**Background**

Police and army bomb disposal teams need a tracked robot that drives up to a suspect object, shows it to an operator at a distance, and lifts it or sets a tool beside it. The buyers are public agencies, which keep a robot for ten years and repair it in their own workshops. They take 100 a year. The maker is a small machining and sheet-metal shop. It can't recover the cost of injection moulds or casting dies, and two fitters build every robot.

**Goals**

- Without its arm, at most 1,100 mm long and 550 mm wide over everything fixed to it, to pass narrow aisles.
- At most 65 kg, so that two people can load it.
- 1.6 km/h on the level; a 30 degree ramp with a load; a 150 mm kerb.
- On level ground, hold 7 kg at 800 mm ahead of the nose, and 4.5 kg at 1,000 mm.
- Grip objects up to 180 mm wide, and turn them about the grip without limit.
- A camera view all round, from 40 degrees down to 80 degrees up.
- Two hours' work at a mean of 100 W.

**Constraints**

- Outdoor use in rain and mud.
- The arm keeps its load when power fails.
- A stop on the vehicle, or a lost link, halts every drive. Nothing restarts without a new command.
- The user's tool sits on a bracket with one M8 bolt and is triggered through two terminals. These stay dead until someone at the vehicle arms them.
- The existing 24 V charger has a T-coded M12 plug, the tether an X-coded M12 plug.
- Batteries that can gas are ventilated to IEC 62485-2.
- Factory cost of about EUR 15,000, without the operator's station.

---

## What tips it, and what it must push

The robot tips about its first road wheel. With the lower arm at its forward stop and the forearm level, the jaws are 1,087 mm ahead of that line and 910 mm ahead of the nose. This case sets the arm, the batteries and the controls.

On a 30 degree ramp, 55 kg of robot and 7 kg of load ask 62 × 9.81 × 0.5 = 304 N of the tracks, plus rolling drag.

## Main choices

| Question | Taken | Alternative | Why it loses |
|---|---|---|---|
| Arm joints | Worm gears | Linear actuators | The shoulder swings 152 degrees. An 80 mm crank keeps only 19 mm of lever at the ends, so 225 N m would need 11.6 kN |
| Long reach | 200 mm telescope | Forearm 200 mm longer | At full forward reach it would always tip at about 7.7 kg; 7 kg would leave too little margin |
| Battery | Two 12 V, 12 Ah lead-acid blocks | 2.5 kg lithium pack | The 8.1 kg of lead balances 8.1 × 590 / 1,087 = 4.4 kg at the jaws. Lithium gives up 3 kg of that and costs more |
| Track drive | Motor in the hull, chain to the rear hub | Gearbox on the rear axle | An 8.6 N m gearbox falls short of 13 N m, and its shaft would take the kerb shocks |

The arm stands 28 mm right of the middle. The claw hangs 61 mm to the left of the forearm, so it works 33 mm left of the middle.

## Tracks that climb

Each track is a bought T10 belt, 60 mm wide, with 39 cleats 12.7 mm high. It runs on a front wheel, three road wheels and a 28-tooth drive wheel. The front axle is 172 mm above ground, so the belt meets a 150 mm kerb below that axle.

Each frame is two 4 mm plates, 32 mm apart. Wheel hubs turn in sealed 6807 bearings carried by them, with a flanged disc on each end. Acetal strips carry the belt where a kerb would press it onto the plates' edges. A jack screw behind an oblong cover tensions the belt.

The chain's 12 and 19 teeth raise the motor's 8.6 N m to 13 N m after losses. At the belt's 44.56 mm pitch radius, that is 2 × 13 / 0.04456 = 583 N.

## A sheet hull with stiff places

The hull is a folded 3 mm tub. Of its eight bonded 10 mm ribs, six take the track bolts' loads and four hold the deck down round the arm. Electronics come out through the belly on their hatch.

The batteries stand in a separate well that is open only to outside air: 4 slots of 40 × 1.5 mm let in through 2.4 cm², and eight 6 mm holes let out through 2.3 cm². The standard asks 1.6 cm².

## Arm joints and their margins

Arm weights are estimates. The worms are reckoned at 45 %.

| Axis | Need | Rated | Drive |
|---|---|---|---|
| Shoulder | 7 × 9.81 × 1.169 = 80 N m, plus about 70 for the arm | 225 N m | 70 W, 46:1 worm |
| Elbow | 7 × 9.81 × 1.02 = 70 N m with the telescope out and the lower arm upright, plus about 50 | 135 N m | 45 W, 38:1 worm |
| Wrist | 7 × 9.81 × 0.325 = 22 N m, plus about 5 | 65 N m | 45 W, 38:1 worm |
| Telescope | 260 to 390 N with 7 kg, by friction | 400 N | 15 W worm gearmotor, rack |
| Claw roll | 7 N m with 7 kg held 100 mm off axis | 10 N m | 15 W, spur gears 24:56 |
| Grip | 69 N a jaw at a friction of 0.5 | about 190 N a jaw | 17 W, M8 screw |

At 225 N m the shoulder's gearmotor gives 225 / (46 × 0.45) = 10.9 N m. Spring brakes hold shoulder, elbow, wrist and roll, because a worm can't be trusted to lock under vibration, and the roll's spur gears don't lock at all.

The shoulder worm's thrust is 225 / 0.0462 = 4.9 kN. A 10 kN ring load cell takes it, and so measures the arm's forward moment even with the brake on. With joint encoders and an inclinometer, the controller is to stop outward moves at 70 % of the tipping load.

Two 8 mm plates of 7075 form the lower arm. At the splined hole each sees 112,500 / 1,889 = 60 MPa, nominal. The flutes' notches, fatigue, and the shoulder wheel's teeth under the same 4.9 kN have yet to be reckoned.

## Telescope and claw

A 42 mm square tube slides in a 50 mm one on sixteen filled-PTFE pads. At full stroke both pad stations, 113 mm apart, are still inside. The rack fills a slot in the inner tube, so the tube stays closed to rain. A wiper and a brush guard the mouth.

Toggle links move the fingers, and parallel links keep the jaws square. They open to about 214 mm. The whole claw goes onto a splined shaft and is held by one M8 screw, so a workshop can exchange it as a unit.

## Pieces for 100 robots a year

| Pieces | Material | Process, and what it asks |
|---|---|---|
| Track plates, deck, hatch | 6061-T6 | Laser; flat, tapped or countersunk, no bends |
| Hull tub | 5052-H32 | Laser and brake; 3 mm inside bends, open corners closed with sealant |
| Arm plates | 7075-T6 | Laser, broached; painted, since a powder bake softens the alloy |
| Joint housings, claw housing, telescope case | 6061-T6 | Milled from block; rounded pocket corners |
| Wheel discs | 6061-T6 | Turned, then milled |
| Worms, joint shafts | 42CrMo4 | Turned; worms hardened and ground |
| Rack, pinion, idler | Stainless 420 | Cut and hardened; they stand in the wet |
| Guides, strips, cable clamp | Acetal | Milled |
| Camera housing, junction box, battery well | PA12 | Printed; no mould |
| Battery lid | ASA | Drawn from sheet; 6 degrees of draft |

Motors, bearings, throated bronze worm wheels, belts, slip rings, cameras, radio and motor driver are bought.

## Cables and stopping

Two 10 mm cables and the separate tool cable run outside the left arm plate. Their loop at the elbow gives the slack for the telescope. Slip rings let camera and claw turn without end.

The stop button or a lost link drops a self-holding relay. That opens the motor contactor and an enable line. Video and joint positions stay alive. The tool outlet lies behind the contactor and a key switch, and is shorted at rest.

## Building and servicing

Track units, shoulder, claw and mast are built on the bench, which suits two fitters. The tracks bolt to the hull, then come battery tray, deck, arm base and hatch. Connector panel, batteries, rear frame and mast follow, then forearm and claw. The junction box is closed last. Thumb screws open the battery lid.

## Check against the brief

| Target | Verdict |
|---|---|
| Length | Met: 980 of 1,100 mm with the antenna cable's loop |
| Width | Met: 468 of 550 mm over handles, about 480 with the camera's cable swung out |
| Mass | To be tested; design mass 55 kg |
| Speed | Met: 11.5 rad/s × 44.56 mm = 512 mm/s, or 1.84 km/h against 1.6 |
| Ramp | Drive force met, 583 against 304 N; grip and balance to be tested |
| Kerb | To be tested |
| 7 kg at 800 mm | To be tested; tipping estimate 10.3 kg at 910 mm allows 7.2 kg |
| 4.5 kg at 1,000 mm | To be tested; tipping estimate 7.7 kg at 1,110 mm allows 5.4 kg |
| Grip and roll | Met: 214 mm against 180, endless |
| Camera | Met: all round, 45 degrees down to 90 up, against 40 and 80 |
| Two hours | To be tested; 200 Wh is 69 % of the nominal 288 Wh, about all that lead-acid gives in two hours. Cold and age need larger blocks, unless the maker's two-hour rating shows a reserve |
| Rain and mud | To be tested |
| Load held without power | To be tested; brakes, a self-locking telescope gear, and the grip screw's own friction. The telescope's worm may creep under vibration; its motor then needs a brake |
| Stop and restart | To be tested |
| Tool bracket, terminals and arming | Met: M8 lug, two posts, key switch |
| Charger and tether | Met: T-coded and X-coded M12 sockets |
| Battery ventilation | Met: 2.4 cm² in, 2.26 cm² out, against 1.6 |
| Ten years, own repairs | Not shown; units unbolt, but wear of belts, chain and worm wheels must be worked out |
| 100 a year, two fitters | Not shown; build hours must be worked out |
| Cost | Not costed; lead-acid batteries, laser-cut plates and no injection moulds serve it. Quotes and hours must settle the EUR 15,000 |

These weak spots stay open:

- The belly clears the ground by only 26 mm. The hatch's screws are countersunk so that it can slide over an edge. Buyers must be asked whether this suits their ground; if not, the hull must sit higher.
- The telescope's 400 N asks 47 % of its motor's worm stage. At 30 to 35 % it gives 250 to 300 N, which may not move 7 kg. Unless its maker proves the 400 N, a larger motor and case must be drawn before release.
- Balance at long reach depends on the controller, whose software isn't in the model yet. It mustn't allow 7 kg at full forward reach with the telescope out. With 7 kg at 910 mm ahead of the nose, I estimate that the robot tips on a 16 degree slope. So while the load cell shows a load in the claw, the controller must block the tracks until the lower arm lies back at its rear stop, with the telescope in and forearm and claw level. The jaws are then about 210 mm ahead of the nose, 700 mm farther back and no higher. At 910 mm, 3.3 × 1,087 = 3,590 kg mm are to spare, and 16 degrees use them up, so weights times heights come to 3,590 / tan 16° = 12,500 kg mm. Drawing in the 7 kg alone gives (3,590 + 7 × 700) / 12,500 = 0.68, which is 34 degrees; the forearm's own weight comes back too and adds to that. This pose has yet to be tested on the ramp.
- The drives' current limits add up to 49 A behind a 50 A breaker, and logic and tool can add 3 A each. The controller must cap the total.
- The shoulder needs 27 s for its full swing. If that is too slow for the buyers, it needs a stronger motor.

design.py (build123d, millimetres) builds the pieces and their assembly, and ends with product, the parts list, where each made piece names the folder of its shop programs. Its other words: bodies: what moves as one, the first standing still; joins: how the copies of a body hold; joints: a tree, each at 0 in the pose drawn; stops: copies that meet at the end of a range; loops: pins that close a linkage; couples: gears, screws, belts and cables; cables: drawn only; order: each copy with the way it comes from, and how far; show: about six seconds of the product at work; yearly: how many are made in a year; spec: the ratings, loads, sizes and flows of such a product; drives: what moves each axis; tools: tool points with their payload; tolerances: datums, sizes and fits that matter, by piece. Part 1 of 7:

FILE: design.py
"""Tracked bomb disposal robot: two cleated tracks, a worm-geared arm with telescope and claw, and a pan-tilt camera.

The front is -x, the left side is -y, and x = 0 is the first road wheel.
"""

import functools
import math

from build123d import *


# ---------------------------------------------------------------- sizes: fasteners
CLEARANCE = {2: 2.4, 3: 3.4, 4: 4.5, 5: 5.5, 6: 6.6, 8: 9}  # ISO 273 medium
PITCH = {2: 0.4, 3: 0.5, 4: 0.7, 5: 0.8, 6: 1, 8: 1.25, 12: 1.5}
CAP_HEAD = {2: (3.8, 1.5), 3: (5.5, 2.5), 4: (7, 3), 5: (8.5, 4), 6: (10, 5), 8: (13, 6)}  # ISO 4762: head, key
BUTTON_HEAD = {3: (5.7, 2), 4: (7.6, 2.5), 5: (9.5, 3), 6: (10.5, 4), 8: (14, 5)}  # ISO 7380: head, key
SUNK_HEAD = 2.24  # ISO 10642: head over thread diameter
LEAD_IN, CENTRE_HOLE = 0.5, 1.8  # lead-in chamfers; depth of a 60 degree centre
CENTRE_R = CENTRE_HOLE * math.tan(math.radians(30))
SEAT_PRESS, SHAFT_PRESS = 0.02, 0.01  # bearing seats N7, shafts m5; dowel holes as the seats
CLINCH = {4: (5.4, 0.9, 7.9, 2), 5: (6.4, 0.9, 8.7, 2), 8: (10.5, 1.4, 12.7, 5.5)}  # clinch nuts: hole, shank's length, body, its height
GASKET_T, GASKET_GAP = 1.5, 1  # closed-cell EPDM foam, squeezed by a third between stop rings
LARGE_STOP_RING, SMALL_STOP_RING, GROMMET_HOLE, GROMMET_WALL = (6.1, 12), (4.1, 8), 8, 5  # DIN 988: bore, outside
FLAT_GASKET_T, FLAT_GASKET_GAP = 1, 0.8  # solid EPDM under the claw's and the camera's covers

# ---------------------------------------------------------------- sizes: tracks
SIDES = (-1, 1)
TRACK_Y = 182  # middle of each belt
BELT_W, BELT_PITCH, BELT_TEETH = 60, 10, 195  # T10 x 1950
BELT_BACK, BELT_LAND, BELT_TOOTH = 1, 1, 2.5  # back outside and land inside the pitch line; tooth height
CLEATS, CLEAT_H, CLEAT_FOOT, CLEAT_TOP = 39, 12.7, 17, 11
CLEAT_WELD = (6, 0.8)  # a cleat stands over every fifth tooth on a narrow welded foot, so that the belt bends freely: length, height
DRIVE_TEETH = 28
DRIVE_PITCH_R = DRIVE_TEETH * BELT_PITCH / (2 * math.pi)
FRONT_PITCH_R = 57.5
AXLE_Z = DRIVE_PITCH_R + BELT_BACK + CLEAT_H
WHEEL_PITCH = 228
FRONT_AXLE = (-106, 172)
LOWER_AXLES = [(k * WHEEL_PITCH, AXLE_Z) for k in range(4)]
DRIVE_AXLE = LOWER_AXLES[-1]
IDLE_AXLES = [FRONT_AXLE, *LOWER_AXLES[:-1]]
ROAD_DISC_D, FRONT_DISC_D = 100, 126
ROAD_RIM_D, FRONT_RIM_D, DRIVE_RIM_D = 82, 107.8, 86.9
ROAD_HOLES, FRONT_HOLES = (12, 8, 33), (14, 10, 45)  # count, diameter, radius
RIM_WALL_D = {ROAD_DISC_D: 76, FRONT_DISC_D: 102}  # inside of the rim
DISC_BOSS_D, DISC_BOSS_Z, DISC_RIM_Z, DISC_FLANGE_Z, DISC_FACE_Z = 39, -1.8, -0.5, 7.5, 11.5
HUB_D, HUB_HALF, HUB_SCREW_R = 35 + SHAFT_PRESS, 23, 12
DRIVE_DOWEL, DRIVE_DOWEL_IN = (6, 16), 10  # takes the torque from hub to disc
WHEEL_BEARING = (35, 47, 7)  # 6807
PLATE_T, PLATE_GAP = 4, 32
PLATE_IN, PLATE_OUT = PLATE_GAP / 2, PLATE_GAP / 2 + PLATE_T  # from the belt's middle
BEARING_IN = 14  # inner face of the wheel bearings
SLEEVE_D, SLEEVE_SPIGOT_D, SLEEVE_BORE = 58, 53, 44
PLATE_FRONT_R, PLATE_LOWER_R = 52, 39
ARCHES = [(114, 108, 24), (342, 108, 24), (531, 69, 15)]  # middle, half chord, rise; they spring from inside the road wheels' rims, where the belt cannot reach their corners, but the last ends short of the drive wheel
TIES = [(81, 93), (342, 118), (586, 101)]  # bolts through the frames
SPACER_D, STANDOFF_D = 14, 20
STANDOFF_O_RING, O_RING_NEST = (11, 1.5), (14, 1.15)  # against the hull, squeezed by 23 %
TENSION_BACK, TENSION_AHEAD, JACK_ANGLE, JACK_POST_AT, JACK_POST_D, JACK_FLAT, JACK_PEG_D = 8, 2, -14, 70, 24, 9, 12
COVER_AT, COVER_SIZE, COVER_T, COVER_R = (53, 141), (170, 54), 2, 16
COVER_SCREWS = [(x, y) for x in (-70, 0, 70) for y in (-22, 22)]
ACCESS_SIZE = (146, 32)  # opening under the cover
WINDOW_AT, WINDOW_SIZE, WINDOW_SCREWS = (558, 71), (25, 38), [(580, 65), (580, 50)]  # the screws take a mud cover
HANDLE_AT, HANDLE_SPAN, HANDLE_D, HANDLE_OUT, HANDLE_IN, HANDLE_R = (278, 134), 104, 8, 28, 13, 12
GUIDE_W, GUIDE_FOOT, GUIDE_TOP, GUIDE_STEP, GUIDE_T, GUIDE_SCREW, GUIDE_DROP = 30, 13, 37, 11, 16, 7.5, 16
GUIDES_ALONG, LOWER_GUIDE_AT = (84, 733), (618, 41)  # along the upper run from the front wheel; beside the lower run
STRIP_FROM, STRIP_L, STRIP_H, STRIP_LUGS, STRIP_LUG_DROP, STRIP_LUG_R = 150, 470, 9, (40, 400), 14, 9
RAMP_FROM, RAMP_L, RAMP_LUGS = 8, 142, (20, 114)  # the strip behind the front ramp, from the front wheel
SKID_END, SKID_L, SKID_H, SKID_DEEP, SKID_LUGS, SKID_CHANNEL = 668, 76, 8, 21, (34, 50), 15  # the one over the lower run ahead of the drive wheel, from its rear end
STRIP_PIN, STRIP_PIN_PRESS = (6, 40), 0.1  # both ride on two pins, which end flush in the side plates

# ---------------------------------------------------------------- sizes: track drive
CHAIN_PITCH, CHAIN_ROLLER, CHAIN_LINKS, CHAIN_CENTRES = 9.525, 6.35, 42, 125.4  # ISO 606 06B-1
MOTOR_SPROCKET_TEETH, HUB_SPROCKET_TEETH, SPROCKET_T, SPROCKET_HUB, SPROCKET_SET_Z = 12, 19, 5.3, (25, 13), 7.5
DRIVE_MOTOR_Z = 70
DRIVE_MOTOR_AT = (DRIVE_AXLE[0] - math.sqrt(CHAIN_CENTRES ** 2 - (DRIVE_MOTOR_Z - AXLE_Z) ** 2), DRIVE_MOTOR_Z)
DRIVE_HUB_SHOULDER_D = 38
CHAIN_HALF, ROLLER_D, ROLLER_L, ROLLER_POST_D, ROLLER_HEAD = (4.1, 6), 20, 24, 14, (18, 3)  # the chain's half height and width; the roller under its slack run
ROLLER_AT, ROLLER_TRAVEL, ROLLER_WASHER = (40, -29.6), (-1, 16), (6.4, 18, 1.6)  # along and across the line of centres; its slot takes up 2 % of wear; ISO 7093
MOTOR_SLEEVE_D, MOTOR_SLEEVE_WALL, SLEEVE_GASKET_T, SLEEVE_GASKET_GAP = 60, 3, 3, 2
# gearmotors: diameter, gearbox, motor with encoder, brake behind it, boss, bolt circle, thread, shaft, its length, key width, key length, key top
MOTOR_52 = dict(d=52, gear=62, can=94, brake=0, boss=28, pcd=40, m=5, shaft=12, out=32, key=4, key_l=15, top=7.5)  # its brake lies within the can
MOTOR_42 = dict(d=42, gear=48, can=62, brake=14, boss=22, pcd=32, m=4, shaft=8, out=30, key=3, key_l=20, top=5.2)
MOTOR_32 = dict(d=32, gear=42, can=52, brake=14, boss=16, pcd=24, m=3, shaft=8, out=30, key=3, key_l=20, top=5.2)
MOTOR_22 = dict(d=22, gear=24, can=32, brake=0, boss=12, pcd=17, m=2, shaft=6, out=16, key=2, key_l=7, top=3.7)
ROLL_MOTOR, BRAKE_D = {**MOTOR_32, "can": 38, "out": 20, "key_l": 9}, 26

# ---------------------------------------------------------------- sizes: hull
HULL_X, HULL_HALF, HULL_BOTTOM, HULL_TOP, HULL_T, HULL_BEND_R, HULL_FLANGE, HULL_CORNER_GAP = (56, 696), 102, 30, 153, 3, 3, 24, 0.2
HULL_FLOOR = HULL_BOTTOM + HULL_T
DECK_T = 5
DECK_UNDER = HULL_TOP + GASKET_GAP
DECK_TOP = DECK_UNDER + DECK_T
COVERS_Z = DECK_TOP + GASKET_GAP  # of panel and battery well's flange
DECK_X, DECK_HALF = (HULL_X[0] - HULL_FLANGE, HULL_X[1] + HULL_FLANGE), HULL_HALF + HULL_FLANGE
RIM_SCREW = 15  # from the walls
RIM_Y = HULL_HALF + RIM_SCREW
DECK_SCREWS = [(x, s * RIM_Y) for x in (70, 210, 350, 490) for s in SIDES] + [(HULL_X[0] - RIM_SCREW, -50)] + [(HULL_X[1] + RIM_SCREW, s * 50) for s in SIDES]
POST_X = (560, 655)
POSTS = [(x, s * RIM_Y) for x in POST_X for s in SIDES]
RIB_W, RIB_T, RIB_FOOT, RIB_SCREW = 40, 10, 37, 8  # ribs inside the walls take the tracks' and the arm's moments off the sheet
RIBS_X = (TIES[0][0], 250, TIES[1][0], TIES[2][0])
RIB_FACE = HULL_HALF - HULL_T - RIB_T
RIB_SCREWS = [(x + RIB_SCREW, s * (RIB_FACE + RIB_T / 2)) for x in RIBS_X[:2] for s in SIDES]  # hold the deck down round the arm's base
BATTERY, BATTERY_X, BATTERY_Z = (98, 151, 94), 590, 101.5  # two 12 V blocks
BATTERY_BAY = (202, 178)  # opening in the deck
TRAY_T, TRAY_POSTS, TRAY_POST_D = 3, [(x, s * 60) for x in (502, 615) for s in SIDES], 10
WELL_ROOM, WELL_BULGE, WELL_WALL, WELL_FLANGE_T, WELL_LIP = (196.6, 152), ([(-84, -32), (24, 48)], 173), 2, 3, 8  # the batteries' own tub; bulges for their leads: along, across
TRAY_TOP, LID_Z = BATTERY_Z - WELL_WALL, COVERS_Z + WELL_FLANGE_T
WELL_LEADS, BATTERY_PAD, BATTERY_PADS_X = [(626, 81), (516, -81)], (20, 60, 9), (520, 668)  # foam under the lid holds each block down
AIR_INLET, AIR_INLETS_Y, AIR_OUTLETS, VENT_HOOD = (40, 1.5), (-40, 40), (8, 6, 10, 34), (84, 16, 5, 1.5)  # IEC 62485-2 asks 1.6 cm2 each: 2.4 in, 2.3 out; outlets: count, diameter, pitch, height
LID_BASE, LID_FLANGE, LID_H, LID_T, LID_DRAFT, LID_R = (214, 186), (228, 216), 43, 3, 6, 12
LID_THINNING, VENT_HOOD_GLUE = 0.3, 0.15  # the dome thins as it is drawn
LID_SCREWS = [(-84, -101), (-84, 101), (92, -101), (92, 101)]
PANEL_X, PANEL_SIZE, PANEL_T, PANEL_BAY = 398, (150, 200), 3, (118, 172)
PANEL_SCREWS = [(x, y) for x in (-67, 0, 67) for y in (-93, 0, 93) if x or y]
PANEL_SOCKETS = [(42, 48), (44, -10), (40, -68), (-26, 10), (-8, -42), (-36, -62)]
PANEL_PLUG_TURNS = (185, 240, None, 200, 185, 195)  # a cap where there is no plug
PANEL_KINDS = ("Power", None, None, "Power", "Power", "Tool")  # M17 for the cables that carry the arm's motors; the tool cable's M12 is coded to fit no other
COUPLING_R = {12: 9, 17: 10.5}  # M12 and M17 connectors
SOCKET_HOLE, SHORT_STUD = 16.2, 6  # M16 panel sockets; the stud of those behind the battery well
REAR_SOCKETS = {"Antenna socket": (-84, 122), "Charge socket": (84, 122), "Tether socket": (-58, 66)}  # y, z in the rear wall
ARMING_AT, SWITCH_AT = (-10, 66), (58, 66)  # in the rear wall
STOP_AT = (298, 80)  # on the deck, where a standing person strikes it
STOP_HOLE, STOP_DEEP, SWITCH_DEEP, SWITCH_STEM, SWITCH_LEVER_H = 22.3, 47, 37, 14, 17  # IEC 60947-5-1
BREAKER_AT, CHARGE_FUSE_AT, FUSE_DEEP = (27, 80), (29, 51), 42  # in the rear wall
VENT_AT, VENT_HOLE = (624, -HULL_HALF, 124), 12.2
MICROPHONE_AT = (-30, 122)
CHASSIS_X, CHASSIS_SIZE, CHASSIS_T, BUFFER_H = 328, (300, 158), 3, 15  # electronics plate
HATCH_SIZE, HATCH_T, HATCH_BAY = (334, 192), 3, (304, 162)  # the electronics come out on it through the floor
HATCH_SCREWS = [(CHASSIS_X + x, s * 89.5) for x in (-150, -50, 50, 150) for s in SIDES] + [(CHASSIS_X + s * 159.5, y) for s in SIDES for y in (-30, 30)]
HATCH_TOP = HULL_BOTTOM - GASKET_GAP
CHASSIS_Z = HATCH_TOP + BUFFER_H
BUFFERS = [(x, s * 66) for x in (206, 456) for s in SIDES]
BOARD, BOARD_T, BOARD_STANDOFF, BOARD_HOLES = (96, 76), 1.6, 10, [(x, y) for x in (-43, 43) for y in (-33, 33)]
JOINT_BOARDS, POWER_BOARD, RADIO_AT, DRIVER_AT = [(230, -40), (230, 40)], (334, -40), (334, 40), (432, 0)
CONTACTOR_AT, TOOL_UNIT_AT, SMALL_UNIT, SMALL_UNIT_HOLES = (416, -55), (416, 55), (38, 28, 24), [(-24, 0), (24, 0)]
INCLINOMETER_AT, INCLINOMETER, INCLINOMETER_HOLES = (461, 45), (16, 22, 12), [(-11.5, 0), (11.5, 0)]
POWER_PLUGS = {"battery": (32, 0), "motors": (22, 27), "joints": [(5, -2), (-7, -2)], "tool": (-19, -2), "coil": (-31, -2), "logic": (-28, 29), "stop": (22, -30), "start": (41, 11), "enable": (41, -8)}  # on the power board
JOINT_PLUGS = {"supply": (39, -12), "bus": (41, 12), "motors": [(x, y) for y in (-31, 31) for x in (-20, 12)]}  # on a joint board
MODULE_HOLES = [(x, y) for x in (-38, 38) for y in (-24, 24)]
DRIVE_CAMERA_AT, DRIVE_CAMERA_POST = (112, -82), (20, 38)

# ---------------------------------------------------------------- sizes: arm
ARM_Y, SHOULDER_X, SHOULDER_Z = 28, 82, 224
LOWER_ARM, FOREARM = 360, 495
SHOULDER_ANGLE, FOREARM_ANGLE, CLAW_ANGLE = 94.5, 24, 22
SHOULDER_RANGE, ELBOW_RANGE, WRIST_RANGE, TILT_RANGE = (14, 166), (4, 173), (-91, 91), (-46, 91)  # from stop to stop; the controller halts a degree short
LUG_W, LUG_H, SHOULDER_LUGS, ELBOW_LUGS = 12, 8, ((50, 68), (30, 46)), ((26, 40), (26, 40))  # stop lugs, and where the arm plate's edge meets each
WRIST_STOP_PIN, WRIST_STOP_AT, WRIST_STOP_GROOVE = (10, 25), (29.5, -40), 6  # a dowel in the claw runs in a groove of this depth; at: radius, angle
BASE_X, BASE_HALF, BASE_T = (34, 272), 48, 6
BASE_BOLTS = [(x, ARM_Y + s * 38) for x in (76, 165, 255) for s in SIDES]
BOX_X, BOX_H, BOX_WALL = (185, 266), 81, 3  # junction box behind the shoulder
BOX_SCREWS, BOX_GLAND_AT, BOX_LEAD_AT = [(191, 19), (260, -19)], (6, 32), (215, 32)  # gland: y, height; lead: x, height on the right wall
SPEAKER_AT, BOX_SOCKET_AT = (236, 30), (208, 58)  # x, height on the box's left wall
BOX_LID_T, BOX_LID_SINK, BOX_BOSS = 8, 3, (10, 14, 8)  # bosses: side, height at the floor and under the lid
BOX_RIM, BOX_LID_SCREWS = BOX_H - BOX_LID_T - FLAT_GASKET_GAP, [(x, s * 19) for x in (190.5, 253) for s in SIDES]
BOX_TERMINALS, BOX_TERMINALS_AT, CELL_AMPLIFIER, CELL_AMPLIFIER_AT = (40, 14, 12), (238, 6), (22, 20, 8), (203, -2)  # on its floor
HOUSING_HALF, JOINT_R, SHOULDER_R, NECK = 25, 52, 58, 58
WORM_MODULE, WORM_PITCH_D, WORM_HALF, WORM_NECK_D, WORM_BACKLASH = 2, 24, 20, 18.6, 0.12
WORM_ANGLE = math.degrees(math.asin(WORM_MODULE / WORM_PITCH_D))
WORM_LEAD = math.pi * WORM_MODULE / math.cos(math.radians(WORM_ANGLE))
JOINT_TEETH, SHOULDER_TEETH, WHEEL_BACKLASH, WHEEL_HUB_D, WHEEL_FACE, WHEEL_WEB, WHEEL_RIM = 38, 46, 0.12, 37, 20, 8, 8  # rim: inside the pitch circle
WORM_CENTRES = {n: (WORM_PITCH_D + n * WORM_LEAD / math.pi) / 2 for n in (JOINT_TEETH, SHOULDER_TEETH)}
CAVITY_D = {JOINT_TEETH: 83, SHOULDER_TEETH: 99}
COVER_D = {JOINT_TEETH: 100, SHOULDER_TEETH: 113}
COVER_BOLT_R = {JOINT_TEETH: 46, SHOULDER_TEETH: 53}
COVER_BOLT_ANGLES, COVER_FLANGE = (30, 150, 210, 270, 330), 4
WORM_BEARING, JOINT_BEARING, JOINT_BEARING_IN, JOINT_LIP_D = (15, 35, 11), (25, 42, 9), 13, 38  # 7202 and 6905
WORM_SEATS = {JOINT_TEETH: (-28, 28), SHOULDER_TEETH: (-29, 45)}  # the worm's shoulders
WORM_CAP_SIDE, WORM_CAP_T, WORM_CAP_SPIGOT, WORM_CAP_BOLT, WORM_RING_BORE = 42, 4, 6, 16, 31
RING_PEG_HOLE, RING_PEG_TIP = (4.2, 5), 12.05  # in the motor ring: diameter, depth; the set screw's end, from the axis
WORM_SHIM = (25, 34.9, 0.5)  # DIN 988, within the spigot's length: takes up the worm's end play
LOAD_CELL, CELL_CAP_SPIGOT = (25, 34.9, 7), 3  # over the shoulder worm's upper bearing: the worm's thrust is the arm's forward moment over the wheel's radius
CAP_FACE = {n: WORM_SEATS[n][0] - WORM_BEARING[2] - stack for n, stack in ((JOINT_TEETH, WORM_CAP_SPIGOT), (SHOULDER_TEETH, LOAD_CELL[2] + CELL_CAP_SPIGOT))}
CARTRIDGE_T, MOTOR_ROOM_D, LEAD_SLOT = 8, 32.2, (46, 14.5, 5.4, 15)  # slot: from, across, width, depth
WORM_STEP = WORM_SEATS[JOINT_TEETH][1] + WORM_BEARING[2]  # the far bearing lies against it
CARTRIDGE_AT = WORM_STEP + 1
LEAD_D, LEAD_RISE, LEAD_Y, LEAD_BESIDE, LEAD_SLEEVE = 4, 50, 13.2, 12.6, (106, 136, 0.3)  # a motor's lead: where it rises, its height in the slot and beside the can; sleeve: from, to, wall
SHOULDER_FOOT, SHOULDER_TOE, SHOULDER_HEEL, SHOULDER_BACK = 59, -48, 103, -22
SHOULDER_SCREWS = [(y, z) for y in (-36, 95) for z in (-11, 11)]
FLANGE_SIDE, FLANGE_T, FLANGE_BOLT, FLANGE_SPIGOT, FLANGE_BAY = 52, BASE_T - GASKET_GAP, 18, 3, 53  # shoulder motor's flange
SPLINE, SPLINE_PLAY, JOINT_KEY = (24.4, 10, 4, 12), 0.015, (8, 7, 25)  # shaft ends: diameter, flutes, their diameter and radius; two keys DIN 6885 B
ARM_PLATE_W, ARM_PLATE_T, ARM_PLATE_IN, RING_D = 42, 8, 28, 31
ARM_PLATE_OUT = ARM_PLATE_IN + ARM_PLATE_T
HUB_CAP_D, HUB_CAP_H = 40, 10
BRACE_L, BRACE_T, BRACE_SCREW, BRACE_HOLE = 36, 16, 11, 12
CLAMP_AT, CLAMP_SIZE, ARM_CABLE_D, ARM_CABLE_Y, CLAMP_BITE = 148, (14, 42, 15), 10, 10, 0.4
P_CLIP_AT = (-11, 4.3)  # its loop, from the screw and over the plate
CABLE_TIE_AT, CABLE_TIE, CABLE_TIE_HEAD = 266, (4.8, 1.3), (5.6, 8, 7.9)
ON_PLATE = ARM_PLATE_OUT + (ARM_CABLE_D - CLAMP_BITE) / 2
BESIDE = (ARM_CABLE_Y, ON_PLATE + 7.2)  # the tool cable lies on the first arm cable

# ---------------------------------------------------------------- sizes: telescope, along the forearm from the elbow
STROKE = 200
OUTER_TUBE, INNER_TUBE, TUBE_SEAM, WIPER_T = (50, 3), (42, 2.5), 5, 4  # side, wall
ELBOW_SPIGOT, WRIST_SPIGOT, SPIGOT_PLAY, SPIGOT_SCREW = 37, 26, 0.2, 14.5  # each housing's square spigot in its tube: lengths
TUBE_END = FOREARM - NECK
INNER_END = TUBE_END - WRIST_SPIGOT
BRUSH_X, BRUSH_D = 73, 10  # sweeps the rack's teeth as they come in
DRAINS, DRAIN_D = [(72, 0), (INNER_END - 6, 0), *[(BRUSH_X + x, -20.3) for x in (-6, 0, 6)]], 3  # under the outer tube; three let the brush's grit out
PAD, PAD_STATIONS, PAD_OFFSET, PAD_LOW, PAD_SINK, PAD_PRESS = (30, 8, 2), (281, 394), 14.5, -4, 1.1, 0.06  # of bronze-filled PTFE, pressed into pockets, then skimmed to suit the outer tube
IDLER_X, IDLER_TEETH, IDLER_PIN, PINION_TEETH, PINION_ANGLE, GEAR_W = 158, 24, (8, 16), 18, 20, 6  # module 1
RACK_W, RACK_H, RACK_X, RACK_SCREWS, RACK_SCREW_Z, RACK_GAPS = 7, 8, (140, 376), (146, 220, 320, 370), -15.8, (-2, 66)  # it fills its slot in the inner tube's wall, teeth outward
RACK_Y, RACK_TIP = INNER_TUBE[1] - INNER_TUBE[0] / 2 + RACK_W / 2, 0.1 - INNER_TUBE[0] / 2
IDLER_Z = RACK_TIP + 1 - IDLER_TEETH / 2 - 0.1  # stands off by the pads' play
IDLER_BUSH_D, IDLER_WINDOW, STOP_PIN, STOP_PIN_AT, STOP_GROOVE = 10, (26, 8), (5, 12), (118, 5), 1.5
TELESCOPE_BOX, TELESCOPE_CAN, TELESCOPE_BOLTS = ((-20, 12), 28, 22), (22, 34, 2.7), (-13, 5)  # worm gearmotor: along, across, thick; diameter, length, offset
CASE_X, CASE_Y, CASE_H, CASE_ROOM = (114, 197), (-29, 27), 32.5, ((122, 190), (-18.2, 22))
CASE_SCREWS, CASE_LEADS, CASE_LEAD_Z = [(118, -1.5), (193.5, -19.5), (193.5, 5)], (168, 181), -32
CASE_RIB, BAFFLE_T, CASE_DRAINS, CASE_DRAIN_D = (136, 139), 2, [(145, -50), (184, -50)], 5  # rib and baffle part the gears' drained room from the wiring's dry one
ARM_SOCKETS, ARM_SOCKET_Z, ARM_PLUG_L = (15.5, -12), -40, 76
TERMINAL_X, TERMINAL_Y, TERMINAL_H, TERMINAL_GUARD, TERMINAL_ROOM = (CASE_X[1], 251), (-11, 21), 13.5, (4, 26), ((201, 247), (-3, 16), 10)  # guard: thickness, height
POSTS_X, POSTS_Y, ACCESSORY_X, TERMINAL_TAIL, TERMINAL_SCREWS = (210, 238), 5, 276, ((245, 289), (-8, 18)), [(206, -7), (242, -7), (257, 14)]
TOOL_LEAD = (224, 5.6)  # where the tool cable enters the block: along, off the tube
CLAW_SOCKET_X, CLAW_BOX, CLAW_BOX_ROOM = 342, ((324, 359), (-21, 17), 13.5), ((329, 351), (-19.5, 9.5), 10)  # along, across, high
CLAW_BOX_SCREWS, CLAW_LEAD = [(330, 13.2), (355, -15)], (5.2, -14.3)  # lead: above the tube, across
MOUNT_X, MOUNT_SIZE, MOUNT_LUG, MOUNT_SCREWS = 270, (84, 22, 5), (-16, 18, 20), [(x, y) for x in (-34, 32) for y in (-5.5, 5.5)]  # lug: place, length, height

# ---------------------------------------------------------------- sizes: claw; z along the roll axis from the wrist, y up, x to the left
CLAW_HALF, CLAW_COVER_T, CLAW_Y, CLAW_Z, CLAW_WALL = 33, 3, (-33, 72), (-53, 60), 7
CLAW_OFFSET = ARM_PLATE_IN + CLAW_HALF
CLAW_FLOOR, SPLINE_MOUTH, STUB_SCREW = 9, (26, 0.5), (6, 9)  # the splined wall; relief at its mouth; the slip ring's set screw: length, thread
CLAW_FLANGE, CLAW_FLANGE_SCREWS = (27, 49, 8), [(z, y) for z in (-7, 7) for y in (-18, 18)]  # along z and y, thick
CLAW_FRONT_IN, CLAW_RIB = 51, (-20, -14, 16)  # rib: from, to, top
CLAW_COVER_SCREWS = [(55.5, 0), (14, 68.5), (10, -29.5), (-38, -12)]  # z, y
HOOD_Z, HOOD_Y, HOOD_H, HOOD_GLAND = (-53, 6), (-2, 70), 18, (-18, 28)
CLAW_CAMERA, CLAW_CAMERA_AT, CLAW_CAMERA_SCREWS = (32, 52, 58), (62, 53), [(32, 46), (44, 54)]  # y, z of its middle
ROLL_TEETH, ROLL_PINION_TEETH, ROLL_GEAR_Z, ROLL_BEARING, ROLL_LIP_D = 56, 24, (61, 71), (30, 42, 7), 38.5  # module 1; 6806
ROLL_CENTRES = (ROLL_TEETH + ROLL_PINION_TEETH) / 2
GEAR_ROOM, GEAR_COVER_T = 12, 21
GEAR_COVER_SCREWS, GEAR_COVER_DOWELS = [(x, y) for x in (-25, 25) for y in (-26, 64)], [(-21, 36), (24, 52)]  # the dowels' holes break through clear of the housing's floor
SPINDLE_Z, SPINDLE_FLANGE, SPINDLE_BORE, GRIP_MOTOR_Z, THRUST_Z, ROLL_KEY = (-8, 90), (44, 8), 22.1, 72, 79, (4, 4, 10)
THRUST_BEARING, STUB_R, STUB_RUN_OUT = (10, 24, 9), 3.95, 2  # 51100; the slip ring's stub, whose hole runs on past the round corner behind the rib
PALM_HALF, PALM_BASE, PALM_WING, PALM_NOSE, PALM_SLOT_X = 12.8, 5, (30, 103), (19, 115), 17
PALM_SCREWS = [(x, y) for x in (-7, 7) for y in (-17, 17)]
PIVOT, KNUCKLE, TIP, PARALLEL = (13, 105), (45, 135), (22, 280), (11, -8)  # x, z; the parallel link's offset
FINGER_T, FINGER_IN, FINGER_R, PIN_D, PIN_PLAY = 4, 13, (7, 8.5, 6), 5, 0.03
LINK_T, LINK_R, LINK_KNUCKLE_R, TOGGLE_L, TOGGLE_T, TOGGLE_R = 5, 4.5, 6, 51, 3, 5.5
NUT_PIN_X, NUT_PIN_L, NUT_HALF, NUT_H, GRIP_STROKE, GRIP_SCREW_END = 10, 26, (15, 9.5), 12, 43, 180
GUIDE_ROD, GUIDE_ROD_IN, GUIDE_ROD_PLAY, GUIDE_BOSS_D = (8, 80), 16, 0.1, 12  # over and under the screw, they take the nut's side load: 110 MPa with 7 kg on one jaw
GUIDE_RODS = [(0, s * NUT_HALF[1]) for s in SIDES]
NUT_Z = KNUCKLE[1] + math.sqrt(TOGGLE_L ** 2 - (KNUCKLE[0] - NUT_PIN_X) ** 2)
JAW_PAD_T, JAW_L, JAW_FORK, JAW_PAD_FROM, JAW_TOE = 4, 72, (9, 32), 23, 0.5  # fork: gap, root; toed in by so many degrees, which the pins' play takes back

# ---------------------------------------------------------------- sizes: rear frame and mast camera
POST_D, POST_TOP, BAR_W, BAR_T = 13, 388, 14, 6
ANTENNA_AT, ANTENNA_D, ANTENNA_TOP, BRACKET_Z, BRACKET_T = (598, 152), 20, 728, 288, 12
PAN_AT, PAN_D, PAN_COLLAR_D, PAN_Z, PAN_COLLAR_Z = (536, -148), 56, 62, (285, 415), 385
PAN_BORE, PAN_CHAMBER, PAN_MOTOR_Z, PAN_WEB, PAN_BEARING = 44, 33.1, 337, 4, (25, 37, 7)  # 6805
PAN_CAP_H, PAN_CAP_FLOOR, PAN_CAP_BOLT_R, PAN_LEAD_R, PAN_FLANGE, PAN_FLANGE_FLAT = 17, 5, 25, 13.8, (60, 416, 422), 27.5
PAN_RING, PAN_RING_Z = (12.7, 33, 39), 344  # through-bore slip ring: bore, outside, length
PAN_LEAD, PAN_LEAD_SLOT = (5, 5.5, 20), (5.4, 14, 28.5)  # slanted hole: diameter, place on top, lean; slots: width, end in the spindle and in the barrel
PAN_GROOVE, PAN_KEEPER_Z = (19, 391.2, 2), 393.6  # two screws run in it and keep the head on: diameter, start, collar
PAN_SEAL, PAN_SEAL_ROOM, PAN_SEAL_GROOVE = (34, 1.5), 5, (34.5, 411.5, 2)  # a greased O-ring over the bearings, squeezed by 16 %; groove: diameter, start, width
MAST_CLAMP_D, MAST_CLAMP_H, MAST_LOBE_R, MAST_LUG = 66, 34, 12, (40, 14)
BARREL_D, BARREL_Y, BARREL_FLAT, BARREL_BORE, BARREL_SCREW, YOKE_SCREWS = 44, (-28, 50), 19, 23, 17, [(-8, -22.5), (8, 22.5)]
BARREL_CAP_T, BARREL_CAP_WALL, BARREL_CAP_SCREW, YOKE_PLUG, YOKE_PLUG_Y = 8, 3, 15.5, (9, 5, 14), 7.7  # the plug between slip ring and head lies behind the cap
BARREL_Z = PAN_FLANGE[2] + BARREL_FLAT
TILT_TEETH, TILT_PITCH, TILT_CENTRES, TILT_BELT_Z = (18, 36), 3, 98.6, 17.5  # HTD 3M x 279
TILT_CASE_R, TILT_CASE_FOOT, TILT_CASE_T, TILT_CASE_WALL, TILT_COVER_T, TILT_MOTOR_SINK, TILT_BOSS = 32, 11, 23, 11, 4, 6, (54, 6)
TILT_RIM, TILT_LIP, TILT_SEAL, TILT_SEAL_GROOVE, TILT_DRAIN = 3, (4.5, 6), 2.5, (2, 3.3), 2  # the cover's lip: wall, depth; its O-ring's cord; groove: depth from the case's wall, width
TILT_BEARING, TILT_FLANGE, TILT_BOLT_R = (12, 21, 5), (36, 4, 5), 13  # 6801; flange: diameter, thickness, stand-off
HEAD_X, HEAD_Y, HEAD_W, HEAD_WALL, HEAD_VISOR, HEAD_LENS = (-46, 40), (-46, 26), 55, 3, (10, 16), (-14, 34)
TILT_GROOVE, PULLEY_W = (11.5, 1.1), 8  # DIN 471 for a 12 mm shaft
TILT_STOP_PIN, TILT_STOP_AT, TILT_STOP_GROOVE = (3, 8), (14.5, 30), 3.5  # a dowel in the shaft's flange runs in a groove of this depth; at: radius, angle
HEAD_LEADS, GLASS = (-12, 8), (38, 1.5)
HEAD_LID_SCREWS = [(x, y) for x in (-40.5, 34.5) for y in (-40.5, 20.5)]
LAMP_SIZE, LAMP_THREAD, HEAD_SCREWS = (70, 38, 58), 9, (-14, 14)

KEYWAY_32, KEYWAY_22 = [(motor["key"] + 0.06, motor["top"] + 0.2) for motor in (MOTOR_32, MOTOR_22)]  # DIN 6885, D10: width, top

X, Y, Z = (1, 0, 0), (0, 1, 0), (0, 0, 1)
NX, NY, NZ = (-1, 0, 0), (0, -1, 0), (0, 0, -1)
UP, DOWN = (Align.CENTER, Align.CENTER, Align.MIN), (Align.CENTER, Align.CENTER, Align.MAX)


# ---------------------------------------------------------------- features that many pieces share
def polar(r, angle):
    return r * math.cos(math.radians(angle)), r * math.sin(math.radians(angle))


def circle_of(r, count, start=0):
    return [polar(r, start + 360 * k / count) for k in range(count)]


def square_of(half):
    return [(x, y) for x in (-half, half) for y in (-half, half)]


def at_z(points, z):
    return [(x, y, z) for x, y in points]


def half_section(*points):
    """The half section (radius, z) of a turned piece."""
    with BuildSketch(Plane.XZ) as section:
        Polygon(*points, align=None)
    return section.sketch


def ring_section(bore, outside, z0, z1, edge=LEAD_IN):
    """A ring's half section with its outer edges broken."""
    r, big = bore / 2, outside / 2
    return half_section((r, z0), (big - edge, z0), (big, z0 + edge), (big, z1 - edge), (big - edge, z1), (r, z1))


def tangents(circles):
    """Start, end and outward angle of each straight run of a band that lies anticlockwise round circles (x, y, r)."""
    runs = []
    for (x0, y0, r0), (x1, y1, r1) in zip(circles, circles[1:] + circles[:1]):
        out = math.degrees(math.atan2(y1 - y0, x1 - x0) - math.acos((r0 - r1) / math.hypot(x1 - x0, y1 - y0)))
        runs.append((Vector(x0, y0) + polar(r0, out), Vector(x1, y1) + polar(r1, out), out))
    return runs


def band(*circles):
    """The sketch inside a band that lies anticlockwise round circles (x, y, r). One with a negative r presses on it from outside."""
    runs = tangents(list(circles))
    with BuildSketch() as sketch:
        with BuildLine():
            for (start, end, out), (onward, _, next_out), (x, y, r) in zip(runs, runs[1:] + runs[:1], circles[1:] + circles[:1]):
                Line(start, end)
                ThreePointArc(end, Vector(x, y) + polar(abs(r), out + (next_out - out) % 360 / 2), onward)
        make_face()
    return sketch.sketch


def round_loop(circles, count, start=0.0):
    """A function that gives place and outward angle at step k of count along a band round circles."""
    runs, legs = tangents(list(circles)), []
    for (a, b, out), (_, _, next_out), circle in zip(runs, runs[1:] + runs[:1], circles[1:] + circles[:1]):
        legs += [((b - a).length, a, b, out, None), (math.radians((next_out - out) % 360) * circle[2], a, b, out, circle)]
    whole = sum(leg[0] for leg in legs)

    def place(k, height=0.0):
        s = (start + k * whole / count) % whole
        for length, a, b, out, circle in legs:
            if s <= length:
                if circle is None:
                    return a + (b - a) * (s / length) + polar(height, out), out
                out += math.degrees(s / circle[2])
                return Vector(circle[:2]) + polar(circle[2] + height, out), out
            s -= length
    return place


def corners_near(sketch, *points):
    return [sketch.vertices().sort_by_distance((*p, 0))[0] for p in points]


def holes(points, way, d, depth):
    """Plain holes; way points out of the face that they start in."""
    with Locations(*[Plane(origin=p, z_dir=way) for p in points]):
        Cylinder(d / 2, depth, align=DOWN, mode=Mode.SUBTRACT)


def tapped(points, way, m, depth):
    """Blind threads, drilled three pitches deeper."""
    holes(points, way, m, depth)
    holes(points, way, round(m - PITCH[m] + 0.01, 1), depth + 3 * PITCH[m])


def countersunk(points, way, m, depth, below=0):
    """below: how far the head lies under the face."""
    holes(points, way, CLEARANCE[m], depth)
    with Locations(*[Plane(origin=p, z_dir=way) for p in points]):
        Cone(m / 2, SUNK_HEAD * m / 2 + below, (SUNK_HEAD - 1) * m / 2 + below, align=DOWN, mode=Mode.SUBTRACT)


def seat(point, way, d, depth):
    """A bore that fits, with its lead-in."""
    holes([point], way, d, depth)
    with Locations(Plane(origin=point, z_dir=way)):
        Cone(d / 2, d / 2 + LEAD_IN, LEAD_IN, align=DOWN, mode=Mode.SUBTRACT)


def keyway(width, top, z0, z1):
    """A broached keyway toward +x."""
    with Locations((top / 2, 0, (z0 + z1) / 2)):
        Box(top, width, abs(z1 - z0), mode=Mode.SUBTRACT)


def block(x, y, z, mode=Mode.ADD):
    """A box between the limits x, y and z."""
    with Locations((sum(x) / 2, sum(y) / 2, sum(z) / 2)):
        Box(abs(x[1] - x[0]), abs(y[1] - y[0]), abs(z[1] - z[0]), mode=mode)


def rounded_plate(x, y, r):
    """The sketch of a rectangle between the limits x and y."""
    with BuildSketch() as sketch:
        with Locations((sum(x) / 2, sum(y) / 2)):
            RectangleRounded(abs(x[1] - x[0]), abs(y[1] - y[0]), r)
    return sketch.sketch


def stop_groove(centre, pin_d, at, turns):
    """The sketch of a groove that a pin at (radius, angle) runs in. The pin meets its ends after turns, in degrees."""
    (r, angle), play = at, 0.2
    first, last = angle + min(turns) + math.degrees(play / r), angle + max(turns) - math.degrees(play / r)
    with BuildSketch() as groove:
        SlotArc(Edge.make_circle(r, Plane(origin=(*centre, 0)), first, last), pin_d + 2 * play)
    return groove.sketch


def spline(play=0):
    """The fluted section of a joint shaft's end; that of its hub is larger by play all round."""
    d, count, flute_d, flute_r = SPLINE
    with BuildSketch() as section:
        Circle(d / 2 + play)
        with PolarLocations(flute_r, count, 180 / count):
            Circle(flute_d / 2 - play, mode=Mode.SUBTRACT)
    return section.sketch


def involute_wheel(module, teeth, backlash):
    """The section of a 20 degree involute wheel, with a tooth on +x."""
    pitch_r, pressure = teeth * module / 2, math.radians(20)
    base, tip, root = pitch_r * math.cos(pressure), pitch_r + module, pitch_r - 1.25 * module
    involute = lambda a: math.tan(a) - a
    half = lambda r: math.degrees(math.pi / 2 / teeth - backlash / 2 / pitch_r + involute(pressure) - involute(math.acos(min(base / r, 1))))
    radii = [max(base, root) + (tip - max(base, root)) * f for f in (0, 0.2, 0.45, 0.7, 1)]
    edges = []
    for k in range(teeth):
        turn = 360 * k / teeth
        for way in SIDES:
            edges.append(Edge.make_spline([Vector(polar(r, turn + way * half(r))) for r in radii]))
            if base > root:
                edges.append(Edge.make_line(polar(root, turn + way * half(root)), polar(base, turn + way * half(base))))
        edges.append(Edge.make_three_point_arc(polar(tip, turn - half(tip)), polar(tip, turn), polar(tip, turn + half(tip))))
        edges.append(Edge.make_three_point_arc(polar(root, turn + half(root)), polar(root, turn + 180 / teeth), polar(root, turn + 360 / teeth - half(root))))
    return Face(Wire(edges))


# ---------------------------------------------------------------- standard parts and bought units
def hex_socket(key, top, depth):
    with BuildSketch(Plane.XY.offset(top)) as socket:
        RegularPolygon(key / 2, 6, major_radius=False)
    extrude(socket.sketch, -depth, mode=Mode.SUBTRACT)


def shank(m, length):
    return [(0, -length), (0.4 * m, -length), (m / 2, 0.1 * m - length)]


@functools.cache
def make_cap_screw(m, length):
    head, key = CAP_HEAD[m]
    with BuildPart() as screw:
        revolve(half_section(*shank(m, length), (m / 2, 0), (head / 2, 0), (head / 2, 0.9 * m), (head / 2 - 0.1 * m, m), (0, m)), Axis.Z)
        hex_socket(key, m, 0.55 * m)
    return screw.part


@functools.cache
def make_button_screw(m, length):
    (head, key), high = BUTTON_HEAD[m], 0.55 * m
    with BuildPart() as screw:
        with BuildSketch(Plane.XZ):
            with BuildLine():
                Polyline((0.62 * key, high), (0, high), *shank(m, length), (m / 2, 0), (head / 2, 0), (head / 2, 0.15 * high))
                RadiusArc((head / 2, 0.15 * high), (0.62 * key, high), -0.7 * head)
            make_face()
        revolve(axis=Axis.Z)
        hex_socket(key, high, 0.6 * high)
    return screw.part


@functools.cache
def make_sunk_screw(m, length):
    with BuildPart() as screw:
        revolve(half_section(*shank(m, length), (m / 2, (1 - SUNK_HEAD) * m / 2), (SUNK_HEAD * m / 2, 0), (0, 0)), Axis.Z)
        hex_socket(BUTTON_HEAD[m][1], 0, 0.44 * m)
    return screw.part


@functools.cache
def make_set_screw(m, length):
    with BuildPart() as screw:
        revolve(half_section(*shank(m, length), (m / 2, 0), (0, 0)), Axis.Z)
        hex_socket(m / 2, 0, 2.3)
    return screw.part


@functools.cache
def make_tapping_screw(length):
    with BuildPart() as screw:
        revolve(half_section((0, -length), (0.3, -length), (1.45, 2.3 - length), (1.45, 0), (2.75, 0), (2.75, 1.4), (1.8, 2.4), (0, 2.4)), Axis.Z)
        with Locations((0, 0, 2.4)):
            Box(3, 0.6, 2.6, mode=Mode.SUBTRACT)
            Box(0.6, 3, 2.6, mode=Mode.SUBTRACT)
    return screw.part


@functools.cache
def make_nut(m, flats, high):
    with BuildPart() as nut:
        with BuildSketch():
            RegularPolygon(flats / 2, 6, major_radius=False)
            Circle(m / 2, mode=Mode.SUBTRACT)
        extrude(amount=high)
    return nut.part


def make_hexagon_bolt(m, length, flats, high):
    with BuildPart() as bolt:
        revolve(half_section(*shank(m, length), (m / 2, 0), (0, 0)), Axis.Z)
        with BuildSketch():
            RegularPolygon(flats / 2, 6, major_radius=False)
        extrude(amount=high)
    return bolt.part


@functools.cache
def make_round(*section):
    """A plain turned unit from its half section."""
    with BuildPart() as unit:
        revolve(half_section(*section), Axis.Z)
    return unit.part


def make_washer(bore, outside, thick):
    return make_round((bore / 2, 0), (outside / 2, 0), (outside / 2, thick), (bore / 2, thick))


def make_dowel(d, length):
    return make_round((0, 0), (0.4 * d, 0), (d / 2, 0.1 * d), (d / 2, length - 0.1 * d), (0.4 * d, length), (0, length))


def make_clinch_nut(m):
    hole, shank_l, body, high = CLINCH[m]
    return make_round((m / 2, -shank_l), (hole / 2, -shank_l), (hole / 2, 0), (body / 2, 0), (body / 2, high), (m / 2, high))


def make_circlip():
    """DIN 471 12 x 1, sprung into its groove."""
    r, lug = TILT_GROOVE[0] / 2, 3.3
    with BuildPart() as clip:
        with BuildSketch():
            with Locations((0, 0.36)):
                Circle(r + 1.44)
            Rectangle(10.1, r + lug, align=(Align.CENTER, Align.MAX))
            Circle(r + lug, mode=Mode.INTERSECT)
            Circle(r, mode=Mode.SUBTRACT)
            Rectangle(lug, 2 * r, align=(Align.CENTER, Align.MAX), mode=Mode.SUBTRACT)
        extrude(amount=1)
        holes([(s * 3.35, -6.5, 1) for s in SIDES], Z, 1.7, 1)
    return clip.part


def make_p_clip():
    """Band and lining as one; the cable runs along x."""
    y, z = P_CLIP_AT
    with BuildPart() as clip:
        with Locations(Plane(origin=(0, y, z), z_dir=X)):
            Cylinder(5.1, 14.4)
        extrude(rounded_plate((-6, 6), (y, 6), 4.8), 1.8)
        split(bisect_by=Plane.XY)
        holes([(8, y, z)], X, 4, 16)
        holes([(0, 0, 1.8)], Z, 5.3, 1.8)
    return clip.part


def make_cable_tie():
    """Closed round the left arm plate and its cables: x across the plate, y outward."""
    (wide, thick), half = CABLE_TIE, ARM_PLATE_W / 2 - LEAD_IN
    bundle = [(-half, ARM_PLATE_IN + LEAD_IN, LEAD_IN), (half, ARM_PLATE_IN + LEAD_IN, LEAD_IN), (half, ARM_PLATE_OUT - LEAD_IN, LEAD_IN), (*BESIDE, LEAD_D / 2),
              (-ARM_CABLE_Y, ON_PLATE, ARM_CABLE_D / 2), (-half, ARM_PLATE_OUT - LEAD_IN, LEAD_IN)]
    with BuildPart() as tie:
        extrude(band(*[(x, y, r + thick) for x, y, r in bundle]) - band(*bundle), wide / 2, both=True)
        with Locations((-ARM_PLATE_W / 2, ARM_PLATE_IN, 0)):
            Box(*CABLE_TIE_HEAD, align=(Align.MAX, Align.MIN, Align.CENTER))
        block((-ARM_PLATE_W / 2, ARM_PLATE_W / 2), (ARM_PLATE_IN, ARM_PLATE_OUT), (-wide, wide), Mode.SUBTRACT)
    return tie.part


def make_inner_ring(bore, outside, width):
    r, land = bore / 2, (bore + 0.3 * (outside - bore)) / 2
    return make_round((r + 0.3, 0), (land, 0), (land, width), (r + 0.3, width), (r, width - 0.3), (r, 0.3))


def make_outer_ring(bore, outside, width):
    """With its balls and seals."""
    seal, land, r = (bore + 0.3 * (outside - bore)) / 2 + 0.1, (outside - 0.25 * (outside - bore)) / 2, outside / 2
    return make_round((seal, 0.4), (land, 0.4), (land, 0), (r - 0.3, 0), (r, 0.3), (r, width - 0.3), (r - 0.3, width), (land, width), (land, width - 0.4), (seal, width - 0.4))

def make_worm_bearing_rings():
    """Outer and inner ring. The balls run in the inner ring's raceway, and carry the worm's thrust from ring to ring."""
    bore, outside, width = WORM_BEARING
    pitch_r, ball_r = (bore + outside) / 4, 0.15 * (outside - bore)
    with BuildPart() as outer:
        add(make_outer_ring(*WORM_BEARING))
        with Locations((0, 0, width / 2)):
            Torus(pitch_r, ball_r - 0.05)
    with BuildPart() as inner:
        add(make_inner_ring(*WORM_BEARING))
        with Locations((0, 0, width / 2)):
            Torus(pitch_r, ball_r, mode=Mode.SUBTRACT)
    return outer.part, inner.part


@functools.cache
def make_key(width, high, length):
    """DIN 6885 A, standing on x = 0, along z."""
    with BuildPart() as key:
        with BuildSketch(Plane.YZ):
            SlotOverall(length, width, rotation=90)
        extrude(amount=high)
    return key.part


def make_joint_key():
    """DIN 6885 B, lying as form A does."""
    width, high, length = JOINT_KEY
    with BuildPart() as key:
        Box(high, width, length, align=(Align.MIN, Align.CENTER, Align.CENTER))
    return key.part


def motor_bolts(motor):
    return circle_of(motor["pcd"] / 2, 4, 45)


def make_gearmotor(motor):
    """Planetary gearbox, motor, encoder and brake: its face on z = 0, the shaft toward +z."""
    r, joint, end = motor["d"] / 2, -motor["gear"], -motor["gear"] - motor["can"]
    with BuildPart() as case:
        revolve(half_section((0, 0), (r - 0.4, 0), (r, -0.4), (r, joint), (r - 0.3, joint), (r - 0.3, end + 12), (r - 1.7, end + 12), (r - 1.7, end + 1), (r - 2.7, end), (0, end)), Axis.Z)
        Cylinder(motor["boss"] / 2, 2, align=UP)
        if motor["brake"]:
            with Locations((0, 0, end)):
                Cylinder(BRAKE_D / 2, motor["brake"], align=DOWN)
        holes(at_z(motor_bolts(motor), 0), Z, motor["m"], 2.5 * motor["m"])
        holes([(0, 0, 2)], Z, motor["shaft"] + 0.1, 12)
    return case.part


def make_motor_shaft(motor):
    """With its key toward +x."""
    with BuildPart() as shaft:
        revolve(ring_section(0, motor["shaft"] - 0.02, -10, motor["out"], 0.4), Axis.Z)
        block((0, motor["top"]), (0.02 - motor["key"] / 2, motor["key"] / 2 - 0.02), (motor["out"] - 1 - motor["key_l"], motor["out"] - 1))
    return shaft.part


def make_telescope_motor():
    """A worm gearmotor about its output shaft, which points to +z; its can lies toward -x."""
    (along, across, thick), (can_d, can_l, offset) = TELESCOPE_BOX, TELESCOPE_CAN
    with BuildPart() as case:
        extrude(rounded_plate(along, (-across / 2, across / 2), 3), -thick)
        with BuildSketch(Plane.YZ.offset(along[0] + 3)):
            with Locations((-offset, -thick / 2)):
                Circle(can_d / 2 - 0.2)
        extrude(amount=-can_l - 3)
        holes([(x, -across / 2, -thick / 2) for x in TELESCOPE_BOLTS], NY, 3, 6)
        holes([(0, 0, 0)], Z, 8.1, 16)
    return case.part


def make_telescope_motor_shaft():
    with BuildPart() as shaft:
        revolve(ring_section(0, 7.98, -16, BAFFLE_T + GEAR_W, 0.4), Axis.Z)
        block((0, 4.8), (-0.98, 0.98), (BAFFLE_T + 0.5, BAFFLE_T + GEAR_W - 0.5))
    return shaft.part


def sprocket_pitch_r(teeth):
    return CHAIN_PITCH / 2 / math.sin(math.pi / teeth)


def sprocket_tip_r(teeth):
    return round(sprocket_pitch_r(teeth) + 0.3 * CHAIN_ROLLER, 1)


def sprocket_gaps(teeth):
    """ISO 606 tooth gaps, one of them on +x."""
    root, flank, span = 0.51 * CHAIN_ROLLER, 0.12 * CHAIN_ROLLER * (teeth + 2), 70 - 45 / teeth
    centre = Vector(sprocket_pitch_r(teeth), 0)
    pole = centre + polar(root + flank, 180 - span)
    foot, mid, head = [pole + polar(flank, math.degrees(run / flank) - span) for run in (0, 2, 4)]
    other = lambda p: (p.X, -p.Y)
    with BuildSketch() as gap:
        with BuildLine():
            ThreePointArc(foot, centre - (root, 0), other(foot))
            ThreePointArc(other(foot), other(mid), other(head))
            Line(other(head), head)
            ThreePointArc(head, mid, foot)
        make_face()
    with BuildSketch() as gaps:
        with PolarLocations(0, teeth):
            add(gap.sketch)
    return gaps.sketch


def make_motor_sprocket():
    hub_d, hub_l = SPROCKET_HUB
    with BuildPart() as sprocket:
        Cylinder(sprocket_tip_r(MOTOR_SPROCKET_TEETH), SPROCKET_T)
        extrude(sprocket_gaps(MOTOR_SPROCKET_TEETH), SPROCKET_T, both=True, mode=Mode.SUBTRACT)
        Cylinder(hub_d / 2, hub_l, align=UP)
        holes([(0, 0, hub_l)], Z, MOTOR_52["shaft"], hub_l + SPROCKET_T)
        keyway(MOTOR_52["key"] + 0.15, MOTOR_52["top"] + 0.2, -SPROCKET_T, hub_l)
        holes([(0, hub_d / 2, SPROCKET_SET_Z)], Y, 5, hub_d / 2)
    return sprocket.part


def make_chain():
    """Drawn as a plain loop over its tension roller: the motor's sprocket at the origin, the hub's at x = CHAIN_CENTRES."""
    high, wide = CHAIN_HALF
    loop = lambda more: band((0, 0, sprocket_pitch_r(MOTOR_SPROCKET_TEETH) + more), (*ROLLER_AT, more - high - ROLLER_D / 2), (CHAIN_CENTRES, 0, sprocket_pitch_r(HUB_SPROCKET_TEETH) + more))
    with BuildPart() as chain:
        extrude(loop(high), wide, both=True)
        extrude(loop(-high), wide, both=True, mode=Mode.SUBTRACT)
        extrude(loop(2), 2.86, both=True, mode=Mode.SUBTRACT)
    return chain.part


def belt_wheels(more=0.0):
    return [(*LOWER_AXLES[0], DRIVE_PITCH_R + more), (*DRIVE_AXLE, DRIVE_PITCH_R + more), (*FRONT_AXLE, FRONT_PITCH_R + more)]


along_belt = round_loop(belt_wheels(), BELT_TEETH, DRIVE_AXLE[0])  # tooth 0 lies under the drive wheel


def make_track_belt():
    """With its cleats, in the track's plane: x along the robot, y up."""
    tooth = [(-0.265, 0), (-0.174, BELT_TOOTH), (0.174, BELT_TOOTH), (0.265, 0)]  # pitches along, mm deep
    weld, relief = CLEAT_WELD
    half = [(weld / 2, -BELT_BACK / 2), (weld / 2, relief), (CLEAT_FOOT / 2, relief), (CLEAT_TOP / 2, CLEAT_H)]
    with BuildPart() as belt:
        with BuildSketch():
            add(band(*belt_wheels(BELT_BACK)))
            Polygon(*[along_belt(k + u, -BELT_LAND - deep)[0] for k in range(BELT_TEETH) for u, deep in tooth], align=None, mode=Mode.SUBTRACT)
            with Locations(*[Location(at, (0, 0, angle - 90)) for at, angle in [along_belt(k * BELT_TEETH / CLEATS, BELT_BACK) for k in range(CLEATS)]]):
                Polygon(*half, *[(-x, y) for x, y in half[::-1]], align=None)
        extrude(amount=BELT_W / 2, both=True)
    return belt.part


def tilt_pulley_r(k):
    return TILT_TEETH[k] * TILT_PITCH / (2 * math.pi)


def make_tilt_belt():
    loop = lambda more: band((0, 0, tilt_pulley_r(0) + more), (0, TILT_CENTRES, tilt_pulley_r(1) + more))
    with BuildPart() as belt:
        extrude(loop(0.8), 3, both=True)
        extrude(loop(-0.4), 3, both=True, mode=Mode.SUBTRACT)  # teeth
    return belt.part


def make_tilt_pulley(k):
    """The small one has its flange inside the belt, the large one outside."""
    with BuildPart() as pulley:
        Cylinder(tilt_pulley_r(k) - 0.4, PULLEY_W)
        with Locations((0, 0, SIDES[k] * (PULLEY_W - 0.8) / 2)):
            Cylinder(tilt_pulley_r(k) + 2, 0.8)
        with BuildSketch():
            Circle(TILT_BEARING[0] / 2 if k else MOTOR_22["shaft"] / 2)
            if k:
                with Locations((TILT_BEARING[0] - 1, 0)):
                    Rectangle(TILT_BEARING[0], TILT_BEARING[0], mode=Mode.SUBTRACT)  # the flat
        extrude(amount=PULLEY_W, both=True, mode=Mode.SUBTRACT)
        if not k:
            keyway(MOTOR_22["key"] + 0.15, MOTOR_22["top"] + 0.2, -PULLEY_W, PULLEY_W)
    return pulley.part


def make_slip_ring():
    return make_round((4.1, 0), (11, 0), (11, 21), (0, 21), (0, 4), (4.1, 4))


def make_slip_ring_stub():
    return make_round((2, -11), (STUB_R, -11), (STUB_R, 3.9), (2, 3.9))


def make_pan_ring():
    return make_washer(23.2, *PAN_RING[1:])


def make_pan_ring_rotor():
    return make_washer(PAN_RING[0], 23, PAN_RING[2])


def make_shaft_washer():
    bore, outside, high = THRUST_BEARING
    return make_round((bore / 2, high - 2.55), (outside / 2 - 0.3, high - 2.55), (outside / 2 - 0.3, high), (bore / 2, high))


def make_battery():
    with BuildPart() as battery:
        extrude(rounded_plate((-BATTERY[0] / 2 + 0.2, BATTERY[0] / 2 - 0.2), (-BATTERY[1] / 2, BATTERY[1] / 2), 3), BATTERY[2])
        for y in (-62, 62):
            block((17, 23), (y - 6, y + 6), (BATTERY[2], BATTERY[2] + 4))  # terminals
    return battery.part


def make_module(fins):
    """An electronics unit on a base plate with four holes: the radio, or with fins the motor driver."""
    with BuildPart() as unit:
        extrude(rounded_plate((-43, 43), (-30, 30), 3), 3)
        block((-33, 33), (-29, 29), (3, 24))
        if fins:
            with Locations(*[(0, y, 24) for y in range(-24, 25, 8)]):
                Box(46, 4, 24, mode=Mode.SUBTRACT)
        holes(at_z(MODULE_HOLES, 3), Z, CLEARANCE[3], 3)
    return unit.part


def make_small_unit(size=SMALL_UNIT, screws=SMALL_UNIT_HOLES):
    """The contactor, the tool's output unit or the inclinometer, on a foot with two holes."""
    (long, wide, high), foot = size, screws[1][0] + 4
    with BuildPart() as unit:
        extrude(rounded_plate((-foot, foot), (-wide / 2, wide / 2), 3), 3)
        extrude(rounded_plate((-long / 2, long / 2), (-wide / 2, wide / 2), 3), high)
        holes(at_z(screws, 3), Z, CLEARANCE[3], 3)
    return unit.part


def make_block_unit(long, wide, high):
    """A potted module or a mated plug, standing on z = 0."""
    with BuildPart() as unit:
        extrude(rounded_plate((-long / 2, long / 2), (-wide / 2, wide / 2), 1), high)
    return unit.part


def make_board_standoff():
    with BuildPart() as standoff:
        with BuildSketch():
            RegularPolygon(2.75, 6, major_radius=False)
        extrude(amount=BOARD_STANDOFF)
        Cylinder(1.5, 6, align=DOWN)
        holes([(0, 0, BOARD_STANDOFF)], Z, 3, 6)
    return standoff.part


def make_buffer():
    return make_round((0, 6), (2, 6), (2, 0), (7.5, 0), (7.5, BUFFER_H), (2, BUFFER_H), (2, BUFFER_H - 6), (0, BUFFER_H - 6))


def make_thumb_screw():
    with BuildPart() as screw:
        revolve(half_section(*shank(4, 12), (2, 0), (4, 0), (4, 6), (8, 6), (8, 9), (7.5, 9.5), (0, 9.5)), Axis.Z)
        with Locations((0, 0, 8)):
            with PolarLocations(8.3, 16):
                Cylinder(0.8, 5, mode=Mode.SUBTRACT)
    return screw.part


def make_panel_knob():
    with BuildPart() as knob:
        revolve(half_section(*shank(4, 10), (2, 0), (6, 0), (6, 6), (10, 7), (10, 18), (8.5, 20), (0, 20)), Axis.Z)
        with Locations((0, 0, 14)):
            with PolarLocations(10.8, 10):
                Cylinder(1.6, 16, mode=Mode.SUBTRACT)
    return knob.part
